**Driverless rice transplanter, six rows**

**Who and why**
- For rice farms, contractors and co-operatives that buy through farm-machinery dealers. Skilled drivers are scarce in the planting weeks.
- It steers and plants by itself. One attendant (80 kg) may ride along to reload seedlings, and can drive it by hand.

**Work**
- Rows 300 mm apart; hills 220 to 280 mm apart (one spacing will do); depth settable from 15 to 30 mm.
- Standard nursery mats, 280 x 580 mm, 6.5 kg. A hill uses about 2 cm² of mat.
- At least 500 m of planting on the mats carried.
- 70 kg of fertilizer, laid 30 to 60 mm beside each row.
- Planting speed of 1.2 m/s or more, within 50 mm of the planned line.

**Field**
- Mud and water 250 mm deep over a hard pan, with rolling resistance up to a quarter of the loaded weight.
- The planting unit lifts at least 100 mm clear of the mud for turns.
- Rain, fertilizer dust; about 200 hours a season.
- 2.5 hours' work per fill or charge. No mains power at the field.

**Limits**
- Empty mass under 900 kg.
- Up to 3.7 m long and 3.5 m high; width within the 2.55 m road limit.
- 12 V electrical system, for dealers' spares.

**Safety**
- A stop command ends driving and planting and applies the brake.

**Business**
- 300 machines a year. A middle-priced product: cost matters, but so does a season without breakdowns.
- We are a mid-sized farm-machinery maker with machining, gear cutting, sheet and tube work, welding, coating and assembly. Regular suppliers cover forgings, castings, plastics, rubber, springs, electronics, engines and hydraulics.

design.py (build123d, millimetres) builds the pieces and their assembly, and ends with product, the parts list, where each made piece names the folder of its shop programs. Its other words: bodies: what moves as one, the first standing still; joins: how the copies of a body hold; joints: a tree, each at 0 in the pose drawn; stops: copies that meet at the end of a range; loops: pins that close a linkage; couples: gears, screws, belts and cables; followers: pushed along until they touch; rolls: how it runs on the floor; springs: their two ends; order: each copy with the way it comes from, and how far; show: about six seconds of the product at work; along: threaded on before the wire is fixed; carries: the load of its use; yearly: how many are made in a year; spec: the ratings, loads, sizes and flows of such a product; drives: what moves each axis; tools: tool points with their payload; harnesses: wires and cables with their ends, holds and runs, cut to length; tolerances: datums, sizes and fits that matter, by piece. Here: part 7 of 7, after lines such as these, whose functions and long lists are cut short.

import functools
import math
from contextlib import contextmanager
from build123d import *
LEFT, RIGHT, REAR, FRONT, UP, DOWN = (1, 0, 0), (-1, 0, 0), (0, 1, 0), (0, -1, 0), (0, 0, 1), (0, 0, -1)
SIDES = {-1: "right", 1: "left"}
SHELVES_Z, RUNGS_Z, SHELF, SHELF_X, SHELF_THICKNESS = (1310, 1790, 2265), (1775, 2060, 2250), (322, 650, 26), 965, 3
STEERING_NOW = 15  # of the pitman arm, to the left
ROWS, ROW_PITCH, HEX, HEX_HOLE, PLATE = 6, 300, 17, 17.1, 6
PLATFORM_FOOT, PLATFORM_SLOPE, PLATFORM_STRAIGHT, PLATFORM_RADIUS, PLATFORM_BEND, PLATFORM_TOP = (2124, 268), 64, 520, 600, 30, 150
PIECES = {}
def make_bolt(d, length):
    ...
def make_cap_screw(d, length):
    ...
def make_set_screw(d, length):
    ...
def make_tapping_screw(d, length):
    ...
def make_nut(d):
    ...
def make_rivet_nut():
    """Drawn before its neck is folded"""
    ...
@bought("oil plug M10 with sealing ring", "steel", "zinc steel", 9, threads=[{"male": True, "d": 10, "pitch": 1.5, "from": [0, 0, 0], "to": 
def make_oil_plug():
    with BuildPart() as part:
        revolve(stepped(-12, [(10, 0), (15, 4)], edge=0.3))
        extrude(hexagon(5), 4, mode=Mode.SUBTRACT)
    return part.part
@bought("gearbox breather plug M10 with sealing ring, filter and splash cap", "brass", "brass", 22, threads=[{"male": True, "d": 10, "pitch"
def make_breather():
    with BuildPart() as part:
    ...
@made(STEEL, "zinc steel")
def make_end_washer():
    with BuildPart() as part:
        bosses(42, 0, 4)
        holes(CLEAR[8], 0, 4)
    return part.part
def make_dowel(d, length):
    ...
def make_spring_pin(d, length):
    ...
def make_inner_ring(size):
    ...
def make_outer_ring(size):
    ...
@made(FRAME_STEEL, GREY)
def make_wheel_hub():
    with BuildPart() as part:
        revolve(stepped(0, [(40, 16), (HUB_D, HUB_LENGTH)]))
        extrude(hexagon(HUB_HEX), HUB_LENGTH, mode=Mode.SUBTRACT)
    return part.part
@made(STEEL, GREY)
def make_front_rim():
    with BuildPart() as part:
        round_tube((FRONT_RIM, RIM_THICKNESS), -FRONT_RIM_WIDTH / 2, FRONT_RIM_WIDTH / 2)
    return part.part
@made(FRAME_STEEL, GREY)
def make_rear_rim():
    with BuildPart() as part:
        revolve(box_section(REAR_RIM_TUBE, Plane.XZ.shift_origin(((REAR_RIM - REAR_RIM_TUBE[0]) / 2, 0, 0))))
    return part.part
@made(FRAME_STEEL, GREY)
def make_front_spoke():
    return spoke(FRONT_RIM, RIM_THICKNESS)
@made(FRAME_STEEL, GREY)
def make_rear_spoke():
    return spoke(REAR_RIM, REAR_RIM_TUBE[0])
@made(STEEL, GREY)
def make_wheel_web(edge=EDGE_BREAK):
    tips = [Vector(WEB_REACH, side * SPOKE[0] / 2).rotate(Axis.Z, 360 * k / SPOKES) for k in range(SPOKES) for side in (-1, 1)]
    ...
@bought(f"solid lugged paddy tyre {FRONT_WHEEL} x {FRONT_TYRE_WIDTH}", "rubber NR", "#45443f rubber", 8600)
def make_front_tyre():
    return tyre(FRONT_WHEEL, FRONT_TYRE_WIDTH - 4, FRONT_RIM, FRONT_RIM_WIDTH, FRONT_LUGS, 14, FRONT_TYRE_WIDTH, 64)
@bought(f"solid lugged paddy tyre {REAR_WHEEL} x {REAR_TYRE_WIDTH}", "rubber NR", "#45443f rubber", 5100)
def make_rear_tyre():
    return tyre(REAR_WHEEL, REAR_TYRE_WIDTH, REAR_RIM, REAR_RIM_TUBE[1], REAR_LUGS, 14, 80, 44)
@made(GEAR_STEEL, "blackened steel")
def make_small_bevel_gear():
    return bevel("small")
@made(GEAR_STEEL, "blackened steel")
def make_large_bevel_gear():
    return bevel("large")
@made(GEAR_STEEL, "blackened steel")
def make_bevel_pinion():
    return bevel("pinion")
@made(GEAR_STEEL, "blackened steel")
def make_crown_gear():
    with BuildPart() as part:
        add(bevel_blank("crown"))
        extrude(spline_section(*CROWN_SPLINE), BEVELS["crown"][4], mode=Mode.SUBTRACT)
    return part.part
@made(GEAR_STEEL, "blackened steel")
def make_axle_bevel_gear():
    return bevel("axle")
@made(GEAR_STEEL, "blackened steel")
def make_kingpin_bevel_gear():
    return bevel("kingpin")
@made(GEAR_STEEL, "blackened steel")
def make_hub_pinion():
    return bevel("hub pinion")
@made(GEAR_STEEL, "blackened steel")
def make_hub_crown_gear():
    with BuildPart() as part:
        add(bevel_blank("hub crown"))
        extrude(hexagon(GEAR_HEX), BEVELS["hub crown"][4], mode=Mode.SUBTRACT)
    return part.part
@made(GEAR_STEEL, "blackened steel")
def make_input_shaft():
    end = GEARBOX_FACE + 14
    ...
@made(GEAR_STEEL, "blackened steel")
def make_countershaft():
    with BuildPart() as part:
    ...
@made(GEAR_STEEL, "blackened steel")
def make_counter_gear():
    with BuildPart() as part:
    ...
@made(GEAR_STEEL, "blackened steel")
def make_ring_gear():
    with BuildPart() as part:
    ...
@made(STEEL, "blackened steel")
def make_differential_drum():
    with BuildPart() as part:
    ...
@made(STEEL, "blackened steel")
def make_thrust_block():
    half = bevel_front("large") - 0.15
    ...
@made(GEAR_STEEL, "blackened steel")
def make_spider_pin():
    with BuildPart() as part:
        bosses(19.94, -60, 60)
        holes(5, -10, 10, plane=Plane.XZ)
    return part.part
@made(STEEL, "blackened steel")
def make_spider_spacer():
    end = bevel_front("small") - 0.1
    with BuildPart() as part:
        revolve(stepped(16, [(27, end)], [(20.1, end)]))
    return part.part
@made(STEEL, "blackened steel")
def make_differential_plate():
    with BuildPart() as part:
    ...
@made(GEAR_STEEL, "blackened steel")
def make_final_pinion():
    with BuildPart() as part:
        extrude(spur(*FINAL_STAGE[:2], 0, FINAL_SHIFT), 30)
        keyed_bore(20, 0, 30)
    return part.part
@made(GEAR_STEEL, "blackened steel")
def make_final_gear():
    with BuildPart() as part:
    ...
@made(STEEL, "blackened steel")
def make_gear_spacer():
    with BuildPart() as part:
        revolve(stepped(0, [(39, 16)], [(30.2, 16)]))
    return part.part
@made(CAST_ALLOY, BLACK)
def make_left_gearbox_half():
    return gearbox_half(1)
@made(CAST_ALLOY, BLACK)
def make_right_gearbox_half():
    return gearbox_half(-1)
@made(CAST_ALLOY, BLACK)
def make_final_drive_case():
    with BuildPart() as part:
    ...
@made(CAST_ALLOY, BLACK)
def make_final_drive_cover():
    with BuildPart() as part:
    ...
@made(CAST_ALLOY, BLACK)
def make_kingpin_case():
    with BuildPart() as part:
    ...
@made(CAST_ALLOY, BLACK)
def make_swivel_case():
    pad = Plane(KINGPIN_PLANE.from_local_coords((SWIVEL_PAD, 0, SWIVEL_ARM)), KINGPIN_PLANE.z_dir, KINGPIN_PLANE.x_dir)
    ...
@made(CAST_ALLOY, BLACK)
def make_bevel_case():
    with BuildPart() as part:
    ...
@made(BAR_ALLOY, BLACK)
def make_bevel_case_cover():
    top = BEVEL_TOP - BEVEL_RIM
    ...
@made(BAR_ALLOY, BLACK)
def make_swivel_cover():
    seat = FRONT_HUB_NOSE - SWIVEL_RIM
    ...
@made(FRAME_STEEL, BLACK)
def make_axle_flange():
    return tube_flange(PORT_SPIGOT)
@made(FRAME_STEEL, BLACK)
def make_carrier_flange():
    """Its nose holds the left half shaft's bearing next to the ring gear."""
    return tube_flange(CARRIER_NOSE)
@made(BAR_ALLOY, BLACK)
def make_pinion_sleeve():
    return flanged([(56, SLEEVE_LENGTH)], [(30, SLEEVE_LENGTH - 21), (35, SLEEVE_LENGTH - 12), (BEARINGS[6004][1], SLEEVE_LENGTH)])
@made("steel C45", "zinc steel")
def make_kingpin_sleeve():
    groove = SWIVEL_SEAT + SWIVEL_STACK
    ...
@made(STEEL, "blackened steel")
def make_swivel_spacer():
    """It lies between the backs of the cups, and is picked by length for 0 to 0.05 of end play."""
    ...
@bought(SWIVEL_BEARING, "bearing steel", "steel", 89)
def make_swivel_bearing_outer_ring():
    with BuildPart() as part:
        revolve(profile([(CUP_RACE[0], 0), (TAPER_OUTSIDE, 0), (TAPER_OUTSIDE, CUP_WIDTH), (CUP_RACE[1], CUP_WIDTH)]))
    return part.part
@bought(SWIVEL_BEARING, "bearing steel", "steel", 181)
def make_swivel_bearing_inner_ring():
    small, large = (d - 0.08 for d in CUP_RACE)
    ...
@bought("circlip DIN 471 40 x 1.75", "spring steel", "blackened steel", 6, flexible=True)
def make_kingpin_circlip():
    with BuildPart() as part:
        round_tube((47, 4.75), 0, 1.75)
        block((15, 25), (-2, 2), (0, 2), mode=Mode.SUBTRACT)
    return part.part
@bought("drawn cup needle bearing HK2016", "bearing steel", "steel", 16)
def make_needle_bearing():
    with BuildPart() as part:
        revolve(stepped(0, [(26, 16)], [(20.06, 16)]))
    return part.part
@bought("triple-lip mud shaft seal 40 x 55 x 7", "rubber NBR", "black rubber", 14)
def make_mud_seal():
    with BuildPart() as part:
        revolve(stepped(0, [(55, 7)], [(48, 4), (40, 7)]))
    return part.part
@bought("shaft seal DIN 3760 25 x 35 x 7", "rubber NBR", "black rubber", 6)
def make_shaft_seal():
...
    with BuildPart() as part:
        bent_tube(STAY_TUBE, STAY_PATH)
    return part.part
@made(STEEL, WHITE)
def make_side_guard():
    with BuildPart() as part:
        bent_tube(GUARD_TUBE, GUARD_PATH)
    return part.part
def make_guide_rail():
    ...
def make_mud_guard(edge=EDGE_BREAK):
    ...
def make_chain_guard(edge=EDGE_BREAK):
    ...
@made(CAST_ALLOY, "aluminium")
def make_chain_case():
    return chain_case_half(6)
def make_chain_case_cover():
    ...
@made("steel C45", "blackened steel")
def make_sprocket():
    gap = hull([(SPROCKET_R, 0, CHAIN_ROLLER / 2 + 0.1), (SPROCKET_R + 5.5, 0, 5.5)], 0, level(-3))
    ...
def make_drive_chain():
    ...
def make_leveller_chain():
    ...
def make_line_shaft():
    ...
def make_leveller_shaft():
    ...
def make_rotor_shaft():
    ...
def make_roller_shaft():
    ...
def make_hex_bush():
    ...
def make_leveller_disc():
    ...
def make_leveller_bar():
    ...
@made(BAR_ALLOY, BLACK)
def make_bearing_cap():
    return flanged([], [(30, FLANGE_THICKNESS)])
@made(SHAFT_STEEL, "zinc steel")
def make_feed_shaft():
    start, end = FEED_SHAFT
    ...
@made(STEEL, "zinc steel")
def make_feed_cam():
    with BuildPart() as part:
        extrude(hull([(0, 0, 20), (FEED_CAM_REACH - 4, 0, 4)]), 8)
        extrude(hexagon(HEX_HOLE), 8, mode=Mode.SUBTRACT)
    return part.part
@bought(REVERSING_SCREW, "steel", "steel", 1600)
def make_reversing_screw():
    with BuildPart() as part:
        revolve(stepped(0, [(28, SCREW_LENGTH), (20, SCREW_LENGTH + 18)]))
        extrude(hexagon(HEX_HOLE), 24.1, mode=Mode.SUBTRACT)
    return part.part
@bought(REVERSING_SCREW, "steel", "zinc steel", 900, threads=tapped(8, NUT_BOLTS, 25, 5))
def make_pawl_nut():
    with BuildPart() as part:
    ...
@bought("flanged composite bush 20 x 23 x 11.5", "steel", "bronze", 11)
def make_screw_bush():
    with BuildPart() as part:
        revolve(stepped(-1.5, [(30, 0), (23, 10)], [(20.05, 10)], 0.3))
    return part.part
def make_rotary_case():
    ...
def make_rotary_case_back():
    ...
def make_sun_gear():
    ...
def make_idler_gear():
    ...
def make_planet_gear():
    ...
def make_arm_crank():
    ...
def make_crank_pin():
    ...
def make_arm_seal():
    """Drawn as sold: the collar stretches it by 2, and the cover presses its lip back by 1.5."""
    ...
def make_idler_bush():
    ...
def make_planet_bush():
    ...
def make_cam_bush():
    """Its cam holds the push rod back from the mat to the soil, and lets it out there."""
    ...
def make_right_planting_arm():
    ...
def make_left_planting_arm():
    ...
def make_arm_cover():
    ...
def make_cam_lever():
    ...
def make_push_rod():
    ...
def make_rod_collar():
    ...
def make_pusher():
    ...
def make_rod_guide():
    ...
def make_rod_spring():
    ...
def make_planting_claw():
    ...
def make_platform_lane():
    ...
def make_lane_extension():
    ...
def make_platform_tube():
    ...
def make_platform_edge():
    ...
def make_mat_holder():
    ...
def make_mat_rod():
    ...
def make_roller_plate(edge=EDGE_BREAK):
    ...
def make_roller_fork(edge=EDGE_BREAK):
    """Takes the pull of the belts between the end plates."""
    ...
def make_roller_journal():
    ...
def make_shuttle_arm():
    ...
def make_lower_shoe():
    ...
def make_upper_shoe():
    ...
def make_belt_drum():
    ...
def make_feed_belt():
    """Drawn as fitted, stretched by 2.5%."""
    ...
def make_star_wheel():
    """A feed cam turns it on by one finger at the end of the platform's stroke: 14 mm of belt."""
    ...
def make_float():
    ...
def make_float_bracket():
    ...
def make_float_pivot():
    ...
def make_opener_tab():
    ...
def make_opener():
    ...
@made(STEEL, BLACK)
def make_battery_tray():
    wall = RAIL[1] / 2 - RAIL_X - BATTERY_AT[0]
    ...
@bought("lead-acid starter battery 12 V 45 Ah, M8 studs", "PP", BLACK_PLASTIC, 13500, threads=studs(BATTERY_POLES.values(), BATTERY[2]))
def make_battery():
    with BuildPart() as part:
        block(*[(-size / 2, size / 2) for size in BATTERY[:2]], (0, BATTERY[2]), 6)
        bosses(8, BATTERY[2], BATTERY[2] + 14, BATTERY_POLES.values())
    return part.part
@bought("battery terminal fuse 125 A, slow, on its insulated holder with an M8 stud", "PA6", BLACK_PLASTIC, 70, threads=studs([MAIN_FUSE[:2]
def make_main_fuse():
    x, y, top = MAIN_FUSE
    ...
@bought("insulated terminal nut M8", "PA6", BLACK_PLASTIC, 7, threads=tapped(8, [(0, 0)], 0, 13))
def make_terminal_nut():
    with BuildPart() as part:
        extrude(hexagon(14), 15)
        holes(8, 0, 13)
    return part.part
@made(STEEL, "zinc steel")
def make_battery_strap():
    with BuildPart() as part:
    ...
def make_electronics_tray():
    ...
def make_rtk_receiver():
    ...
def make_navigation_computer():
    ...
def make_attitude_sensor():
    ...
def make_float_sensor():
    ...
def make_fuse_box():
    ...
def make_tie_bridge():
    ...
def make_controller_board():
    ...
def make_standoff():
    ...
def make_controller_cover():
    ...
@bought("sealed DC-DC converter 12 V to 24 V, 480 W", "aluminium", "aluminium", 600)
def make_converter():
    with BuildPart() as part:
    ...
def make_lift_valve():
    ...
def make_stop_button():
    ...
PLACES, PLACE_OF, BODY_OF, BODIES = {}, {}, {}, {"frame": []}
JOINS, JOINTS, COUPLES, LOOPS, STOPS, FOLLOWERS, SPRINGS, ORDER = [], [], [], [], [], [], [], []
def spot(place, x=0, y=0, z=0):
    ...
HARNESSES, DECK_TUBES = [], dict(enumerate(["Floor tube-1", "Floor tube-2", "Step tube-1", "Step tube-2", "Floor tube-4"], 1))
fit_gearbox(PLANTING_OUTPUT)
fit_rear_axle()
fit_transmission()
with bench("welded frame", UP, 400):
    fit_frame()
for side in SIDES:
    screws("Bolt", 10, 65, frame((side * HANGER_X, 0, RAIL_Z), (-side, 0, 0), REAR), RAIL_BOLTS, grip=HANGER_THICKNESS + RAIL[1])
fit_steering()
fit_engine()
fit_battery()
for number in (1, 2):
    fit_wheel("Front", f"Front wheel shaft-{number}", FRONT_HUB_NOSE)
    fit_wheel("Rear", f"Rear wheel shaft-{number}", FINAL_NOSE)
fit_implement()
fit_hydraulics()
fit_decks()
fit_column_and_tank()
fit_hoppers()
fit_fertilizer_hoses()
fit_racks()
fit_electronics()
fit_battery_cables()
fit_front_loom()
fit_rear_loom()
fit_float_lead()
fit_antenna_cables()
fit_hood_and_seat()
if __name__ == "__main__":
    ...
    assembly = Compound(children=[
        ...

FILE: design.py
        *[place * make_inner_ring(6005) for place in PLACES["Bearing 6005 inner ring"]],  # Bearing 6005 inner ring
        *[place * make_outer_ring(6005) for place in PLACES["Bearing 6005 outer ring"]],  # Bearing 6005 outer ring
        *[place * make_drive_chain() for place in PLACES["Drive chain"]],  # Drive chain
        *[place * make_chain_case_cover() for place in PLACES["Chain case cover"]],  # Chain case cover
        *[place * make_cap_screw(6, 20) for place in PLACES["Cap screw M6x20"]],  # Cap screw M6x20
        *[place * make_rotor_shaft() for place in PLACES["Rotor shaft"]],  # Rotor shaft
        *[place * make_rotary_case_back() for place in PLACES["Rotary case back"]],  # Rotary case back
        *[place * make_sun_gear() for place in PLACES["Sun gear"]],  # Sun gear
        *[place * make_planet_bush() for place in PLACES["Planet bush"]],  # Planet bush
        *[place * make_dowel(10, 40) for place in PLACES["Dowel 10x40"]],  # Dowel 10x40
        *[place * make_idler_gear() for place in PLACES["Idler gear"]],  # Idler gear
        *[place * make_idler_bush() for place in PLACES["Idler bush"]],  # Idler bush
        *[place * make_planet_gear() for place in PLACES["Planet gear"]],  # Planet gear
        *[place * make_arm_crank() for place in PLACES["Arm crank"]],  # Arm crank
        *[place * make_crank_pin() for place in PLACES["Crank pin"]],  # Crank pin
        *[place * make_rotary_case() for place in PLACES["Rotary case"]],  # Rotary case
        *[place * make_cam_bush() for place in PLACES["Cam bush"]],  # Cam bush
        *[place * make_arm_seal() for place in PLACES["Arm seal"]],  # Arm seal
        *[place * make_right_planting_arm() for place in PLACES["Right planting arm"]],  # Right planting arm

        *[place * make_rod_spring() for place in PLACES["Rod spring"]],  # Rod spring
        *[place * make_push_rod() for place in PLACES["Push rod"]],  # Push rod
        *[place * make_pusher() for place in PLACES["Pusher"]],  # Pusher
        *[place * make_rod_guide() for place in PLACES["Rod guide"]],  # Rod guide
        *[place * make_rod_collar() for place in PLACES["Rod collar"]],  # Rod collar
        *[place * make_cam_lever() for place in PLACES["Cam lever"]],  # Cam lever
        *[place * make_arm_cover() for place in PLACES["Arm cover"]],  # Arm cover
        *[place * make_cap_screw(4, 10) for place in PLACES["Cap screw M4x10"]],  # Cap screw M4x10
        *[place * make_planting_claw() for place in PLACES["Planting claw"]],  # Planting claw
        *[place * make_left_planting_arm() for place in PLACES["Left planting arm"]],  # Left planting arm
        *[place * make_mud_guard() for place in PLACES["Mud guard"]],  # Mud guard
        *[place * make_cap_screw(5, 8) for place in PLACES["Cap screw M5x8"]],  # Cap screw M5x8
        *[place * make_leveller_bar() for place in PLACES["Leveller bar"]],  # Leveller bar
        *[place * make_leveller_disc() for place in PLACES["Leveller disc"]],  # Leveller disc
        *[place * make_line_shaft() for place in PLACES["Line shaft"]],  # Line shaft
        *[place * make_spring_pin(5, 24) for place in PLACES["Spring pin 5x24"]],  # Spring pin 5x24
        *[place * make_hex_bush() for place in PLACES["Hex bush"]],  # Hex bush
        *[place * make_leveller_shaft() for place in PLACES["Leveller shaft"]],  # Leveller shaft
        *[place * make_leveller_chain() for place in PLACES["Leveller chain"]],  # Leveller chain
        *[place * make_chain_guard() for place in PLACES["Chain guard"]],  # Chain guard
        *[place * make_bolt(6, 10) for place in PLACES["Bolt M6x10"]],  # Bolt M6x10
        *[place * make_float() for place in PLACES["Float"]],  # Float
        *[place * make_rivet_nut() for place in PLACES["Rivet nut"]],  # Rivet nut
        *[place * make_float_bracket() for place in PLACES["Float bracket"]],  # Float bracket
        *[place * make_cap_screw(5, 20) for place in PLACES["Cap screw M5x20"]],  # Cap screw M5x20
        *[place * make_opener_tab() for place in PLACES["Opener tab"]],  # Opener tab
        *[place * make_opener() for place in PLACES["Opener"]],  # Opener
        *[place * make_spring_pin(3, 30) for place in PLACES["Spring pin 3x30"]],  # Spring pin 3x30
        *[place * make_float_pivot() for place in PLACES["Float pivot"]],  # Float pivot
        *[place * make_float_sensor() for place in PLACES["Float sensor"]],  # Float sensor
        *[place * make_guide_rail() for place in PLACES["Guide rail"]],  # Guide rail
        *[place * make_tapping_screw(4.8, 13) for place in PLACES["Tapping screw 4.8x13"]],  # Tapping screw 4.8x13
        *[place * make_platform_tube() for place in PLACES["Platform tube"]],  # Platform tube
        *[place * make_platform_edge() for place in PLACES["Platform edge"]],  # Platform edge
        *[place * make_roller_plate() for place in PLACES["Roller plate"]],  # Roller plate
        *[place * make_roller_fork() for place in PLACES["Roller fork"]],  # Roller fork
        *[place * make_shuttle_arm() for place in PLACES["Shuttle arm"]],  # Shuttle arm
        *[place * make_mat_holder() for place in PLACES["Mat holder"]],  # Mat holder
        *[place * make_mat_rod() for place in PLACES["Mat rod"]],  # Mat rod
        *[place * make_roller_shaft() for place in PLACES["Roller shaft"]],  # Roller shaft
        *[place * make_belt_drum() for place in PLACES["Belt drum"]],  # Belt drum
        *[place * make_roller_journal() for place in PLACES["Roller journal"]],  # Roller journal
        *[place * make_star_wheel() for place in PLACES["Star wheel"]],  # Star wheel
        *[place * make_feed_belt() for place in PLACES["Feed belt"]],  # Feed belt
        *[place * make_lane_extension() for place in PLACES["Lane extension"]],  # Lane extension
        *[place * make_platform_lane() for place in PLACES["Platform lane"]],  # Platform lane
        *[place * make_tapping_screw(4.8, 16) for place in PLACES["Tapping screw 4.8x16"]],  # Tapping screw 4.8x16
        *[place * make_lower_shoe() for place in PLACES["Lower shoe"]],  # Lower shoe
        *[place * make_tapping_screw(4.8, 25) for place in PLACES["Tapping screw 4.8x25"]],  # Tapping screw 4.8x25
        *[place * make_upper_shoe() for place in PLACES["Upper shoe"]],  # Upper shoe
        *[place * make_hitch_lower_bar() for place in PLACES["Hitch lower bar"]],  # Hitch lower bar
        *[place * make_hitch_post() for place in PLACES["Hitch post"]],  # Hitch post
        *[place * make_hitch_top_bar() for place in PLACES["Hitch top bar"]],  # Hitch top bar
        *[place * make_roll_stop() for place in PLACES["Roll stop"]],  # Roll stop
        *[place * make_roll_boss() for place in PLACES["Roll boss"]],  # Roll boss
        *[place * make_roll_boss_plate() for place in PLACES["Roll boss plate"]],  # Roll boss plate
        *[place * make_large_roll_bush() for place in PLACES["Large roll bush"]],  # Large roll bush
        *[place * make_roll_bush() for place in PLACES["Roll bush"]],  # Roll bush
        *[place * make_roll_spring() for place in PLACES["Roll spring"]],  # Roll spring
        *[place * make_lift_valve() for place in PLACES["Lift valve"]],  # Lift valve
        *[place * make_bolt(8, 70) for place in PLACES["Bolt M8x70"]],  # Bolt M8x70
        *[place * make_tie_bridge() for place in PLACES["Tie bridge"]],  # Tie bridge
        *[place * make_floor_panel() for place in PLACES["Floor panel"]],  # Floor panel
        *[place * make_bolt(6, 45) for place in PLACES["Bolt M6x45"]],  # Bolt M6x45
        *[place * make_nut(6) for place in PLACES["Nut M6"]],  # Nut M6
        *[place * make_side_deck() for place in PLACES["Side deck"]],  # Side deck
        *[place * make_side_tread() for place in PLACES["Side tread"]],  # Side tread
        *[place * make_floor_tread() for place in PLACES["Floor tread"]],  # Floor tread
        *[place * make_rear_deck() for place in PLACES["Rear deck"]],  # Rear deck
        *[place * make_steering_shaft() for place in PLACES["Steering shaft"]],  # Steering shaft
        *[place * make_set_screw(6, 10) for place in PLACES["Set screw M6x10"]],  # Set screw M6x10
        *[place * make_steering_gear_cover() for place in PLACES["Steering gear cover"]],  # Steering gear cover
        *[place * make_column_tube() for place in PLACES["Column tube"]],  # Column tube
        *[place * make_bolt(8, 12) for place in PLACES["Bolt M8x12"]],  # Bolt M8x12
        *[place * make_fuel_tank() for place in PLACES["Fuel tank"]],  # Fuel tank
        *[place * make_hopper() for place in PLACES["Hopper"]],  # Hopper
        *[place * make_air_manifold() for place in PLACES["Air manifold"]],  # Air manifold
        *[place * make_meter_shaft() for place in PLACES["Meter shaft"]],  # Meter shaft
        *[place * make_meter_motor() for place in PLACES["Meter motor"]],  # Meter motor
        *[place * make_meter_motor_hub() for place in PLACES["Meter motor hub"]],  # Meter motor hub
        *[place * make_meter_housing() for place in PLACES["Meter housing"]],  # Meter housing
        *[place * make_meter_roller() for place in PLACES["Meter roller"]],  # Meter roller
        *[place * make_hopper_strip() for place in PLACES["Hopper strip"]],  # Hopper strip
        *[place * make_hopper_lid() for place in PLACES["Hopper lid"]],  # Hopper lid
        *[place * make_lid_latch() for place in PLACES["Lid latch"]],  # Lid latch
        *[place * make_blower() for place in PLACES["Blower"]],  # Blower
        *[place * make_antenna_arch() for place in PLACES["Antenna arch"]],  # Antenna arch
        *[place * make_rack_ladder() for place in PLACES["Rack ladder"]],  # Rack ladder
        *[place * make_rack_foot() for place in PLACES["Rack foot"]],  # Rack foot
        *[place * make_rack_stub() for place in PLACES["Rack stub"]],  # Rack stub
        *[place * make_rack_rung() for place in PLACES["Rack rung"]],  # Rack rung
        *[place * make_shelf_bracket() for place in PLACES["Shelf bracket"]],  # Shelf bracket
        *[place * make_right_tool_box() for place in PLACES["Right tool box"]],  # Right tool box
        *[place * make_bolt(8, 60) for place in PLACES["Bolt M8x60"]],  # Bolt M8x60
        *[place * make_shelf() for place in PLACES["Shelf"]],  # Shelf
        *[place * make_left_tool_box() for place in PLACES["Left tool box"]],  # Left tool box
        *[place * make_antenna_bar() for place in PLACES["Antenna bar"]],  # Antenna bar
        *[place * make_cap_screw(8, 40) for place in PLACES["Cap screw M8x40"]],  # Cap screw M8x40
        *[place * make_gnss_antenna() for place in PLACES["GNSS antenna"]],  # GNSS antenna
        *[place * make_radio_aerial() for place in PLACES["Radio aerial"]],  # Radio aerial
        *[place * make_mobile_aerial() for place in PLACES["Mobile aerial"]],  # Mobile aerial
        *[place * make_remote_aerial() for place in PLACES["Remote aerial"]],  # Remote aerial
        *[place * make_electronics_tray() for place in PLACES["Electronics tray"]],  # Electronics tray
        *[place * make_rtk_receiver() for place in PLACES["RTK receiver"]],  # RTK receiver
        *[place * make_cap_screw(4, 8) for place in PLACES["Cap screw M4x8"]],  # Cap screw M4x8
        *[place * make_fuse_box() for place in PLACES["Fuse box"]],  # Fuse box
        *[place * make_navigation_computer() for place in PLACES["Navigation computer"]],  # Navigation computer
        *[place * make_attitude_sensor() for place in PLACES["Attitude sensor"]],  # Attitude sensor
        *[place * make_standoff() for place in PLACES["Standoff"]],  # Standoff
        *[place * make_controller_board() for place in PLACES["Controller board"]],  # Controller board
        *[place * make_cap_screw(3, 6) for place in PLACES["Cap screw M3x6"]],  # Cap screw M3x6
        *[place * make_controller_cover() for place in PLACES["Controller cover"]],  # Controller cover
        *[place * make_stop_button() for place in PLACES["Stop button"]],  # Stop button
        *[place * make_hood() for place in PLACES["Hood"]],  # Hood
        *[place * make_bonnet() for place in PLACES["Bonnet"]],  # Bonnet
        *[place * make_right_headlamp() for place in PLACES["Right headlamp"]],  # Right headlamp
        *[place * make_left_headlamp() for place in PLACES["Left headlamp"]],  # Left headlamp
        *[place * make_column_boot() for place in PLACES["Column boot"]],  # Column boot
        *[place * make_lever_collar() for place in PLACES["Lever collar"]],  # Lever collar
        *[place * make_speed_lever() for place in PLACES["Speed lever"]],  # Speed lever
        *[place * make_speed_grip() for place in PLACES["Speed grip"]],  # Speed grip
        *[place * make_set_screw(8, 10) for place in PLACES["Set screw M8x10"]],  # Set screw M8x10
        *[place * make_steering_wheel() for place in PLACES["Steering wheel"]],  # Steering wheel
        *[place * make_centre_pole() for place in PLACES["Centre pole"]],  # Centre pole
        *[place * make_set_screw(5, 5) for place in PLACES["Set screw M5x5"]],  # Set screw M5x5
        *[place * make_pole_tip() for place in PLACES["Pole tip"]],  # Pole tip
        *[place * make_seat_stand() for place in PLACES["Seat stand"]],  # Seat stand
        *[place * make_seat_boss() for place in PLACES["Seat boss"]],  # Seat boss
        *[place * make_seat_base() for place in PLACES["Seat base"]],  # Seat base
        *[place * make_seat_fascia() for place in PLACES["Seat fascia"]],  # Seat fascia
        *[place * make_seat() for place in PLACES["Seat"]],  # Seat
    ])

product = {
    "name": "Autonomous rice transplanter",
    "yearly": 300,
    "pieces": PIECES,
    "bodies": BODIES,
    "joins": JOINS,
    "joints": JOINTS,
    "couples": COUPLES,
    "loops": LOOPS,
    "stops": STOPS,
    "followers": FOLLOWERS,
    "springs": SPRINGS,
    # Rails, from the 12 V 45 Ah battery, which the engine's 30 A alternator charges, behind a 125 A fuse on its pole; each has its fuse in the fuse box:
    #   KEY, 12 V 7.5 A, behind the key switch and its relay: controller logic, brake bridge and navigation computer, which feeds receiver, attitude sensor and float sensor.
    #   +12V, 10 A: the controller's other outputs.  +STEERING, 40 A: converter, which gives the servo 24 V 20 A.  +BLOWER, 15 A.  +IGNITION, 5 A.  +LAMPS, 5 A.
    # The stop button and the controller's RUN output lie in series with the stop relay, which cuts +12V, +STEERING, +BLOWER and +IGNITION.
    # The controller sees +12V fall, and applies the brake from KEY.
    # Front loom: speed and brake actuators (bridges U4 and U5, with their potentiometers), planting clutch (Q2), steering servo (own drive, CAN),
    #   steering angle and speed encoders, ignition, lamps.
    # Rear loom: lift valve (Q3, Q4), lift height, meter motors (Q5, Q6, with their encoders), blower (own drive, enable line), stop button and key switch.
    "harnesses": HARNESSES,
    "order": ORDER,

    "drives": [
        {"joint": "engine", "by": ["Engine block-1", "Engine crankshaft-1"], "rated": 22, "peak": 26, "speed": 21600},
        {"joint": "travel", "by": ["HST case-1", "HST output-1"], "rated": 20, "peak": 32, "speed": 18300, "brake": True},  # the engine drives it through the oil, at the ratio that the speed control sets
        {"joint": "steering", "by": ["Steering servo-1", "Servo output-1"], "rated": 340, "peak": 400, "speed": 57},
        {"joint": "speed control actuator", "by": ["Actuator body-1", "Actuator rod-1"], "rated": 500, "peak": 750, "speed": 18},
        {"joint": "brake actuator", "by": ["Actuator body-2", "Actuator rod-2"], "rated": 500, "peak": 750, "speed": 18},
        {"joint": "lift", "by": ["Lift cylinder barrel-1", "Lift cylinder rod-1"], "rated": 2500, "peak": 3000, "speed": 18},
        *[{"joint": f"{hand} fertilizer meters", "by": [f"Meter motor-{k}", f"Meter motor hub-{k}"], "rated": 4, "peak": 8, "speed": 240} for k, hand in enumerate(SIDES.values(), 1)]],
    "tools": [{"on": "Platform lane-3", "at": list(spot(PLACE_OF["Platform lane-3"], ROW_PITCH / 2 - 1, PLATFORM_STRAIGHT, 39)), "payload_kg": 78}],  # twelve mats, whose centre is the middle of the platform
    "rolls": {"along": FRONT, "driven_by": "left rear wheel",
              "wheels": [[f"{hand} {end} wheel", f"{end.title()} tyre-{k}"] for k, hand in enumerate(SIDES.values(), 1) for end in ("front", "rear")]},
    "carries": [{"on": ["Seat-1"], "newtons": 800}, {"on": ["Hopper-1", "Hopper-2"], "newtons": 700},
                {"on": [f"Shelf-{k + 1}" for k in range(2 * len(SHELVES_Z))], "newtons": 390}, {"on": [f"Platform lane-{k + 1}" for k in range(ROWS)], "newtons": 780}],
    "tolerances": {"together": [["Left gearbox half", "Right gearbox half"], ["Final drive case", "Final drive cover"], ["Chain case", "Chain case cover"], ["Rotary case", "Rotary case back"]]},
    "spec": {"grams": 780000, "volts": 12, "use": "vehicle, outdoor"},
    "show": [
        {"move": {"steering": -STEERING_NOW, "speed control actuator": 25}, "seconds": 0.7},
        {"move": {"travel": 12180, "lift": 0, "planter roll": 0, "engine": 14400, "left fertilizer meters": 500, "right fertilizer meters": 500}, "seconds": 3.2, "steady": True},
        {"move": {"lift": 40, "planter roll": 0, "speed control actuator": 0, "brake actuator": 30, "steering": -2 * STEERING_NOW}, "seconds": 1.4},
        {"move": {"steering": 0, "lift": 0, "planter roll": 0, "brake actuator": 0}, "seconds": 1.2}],
}
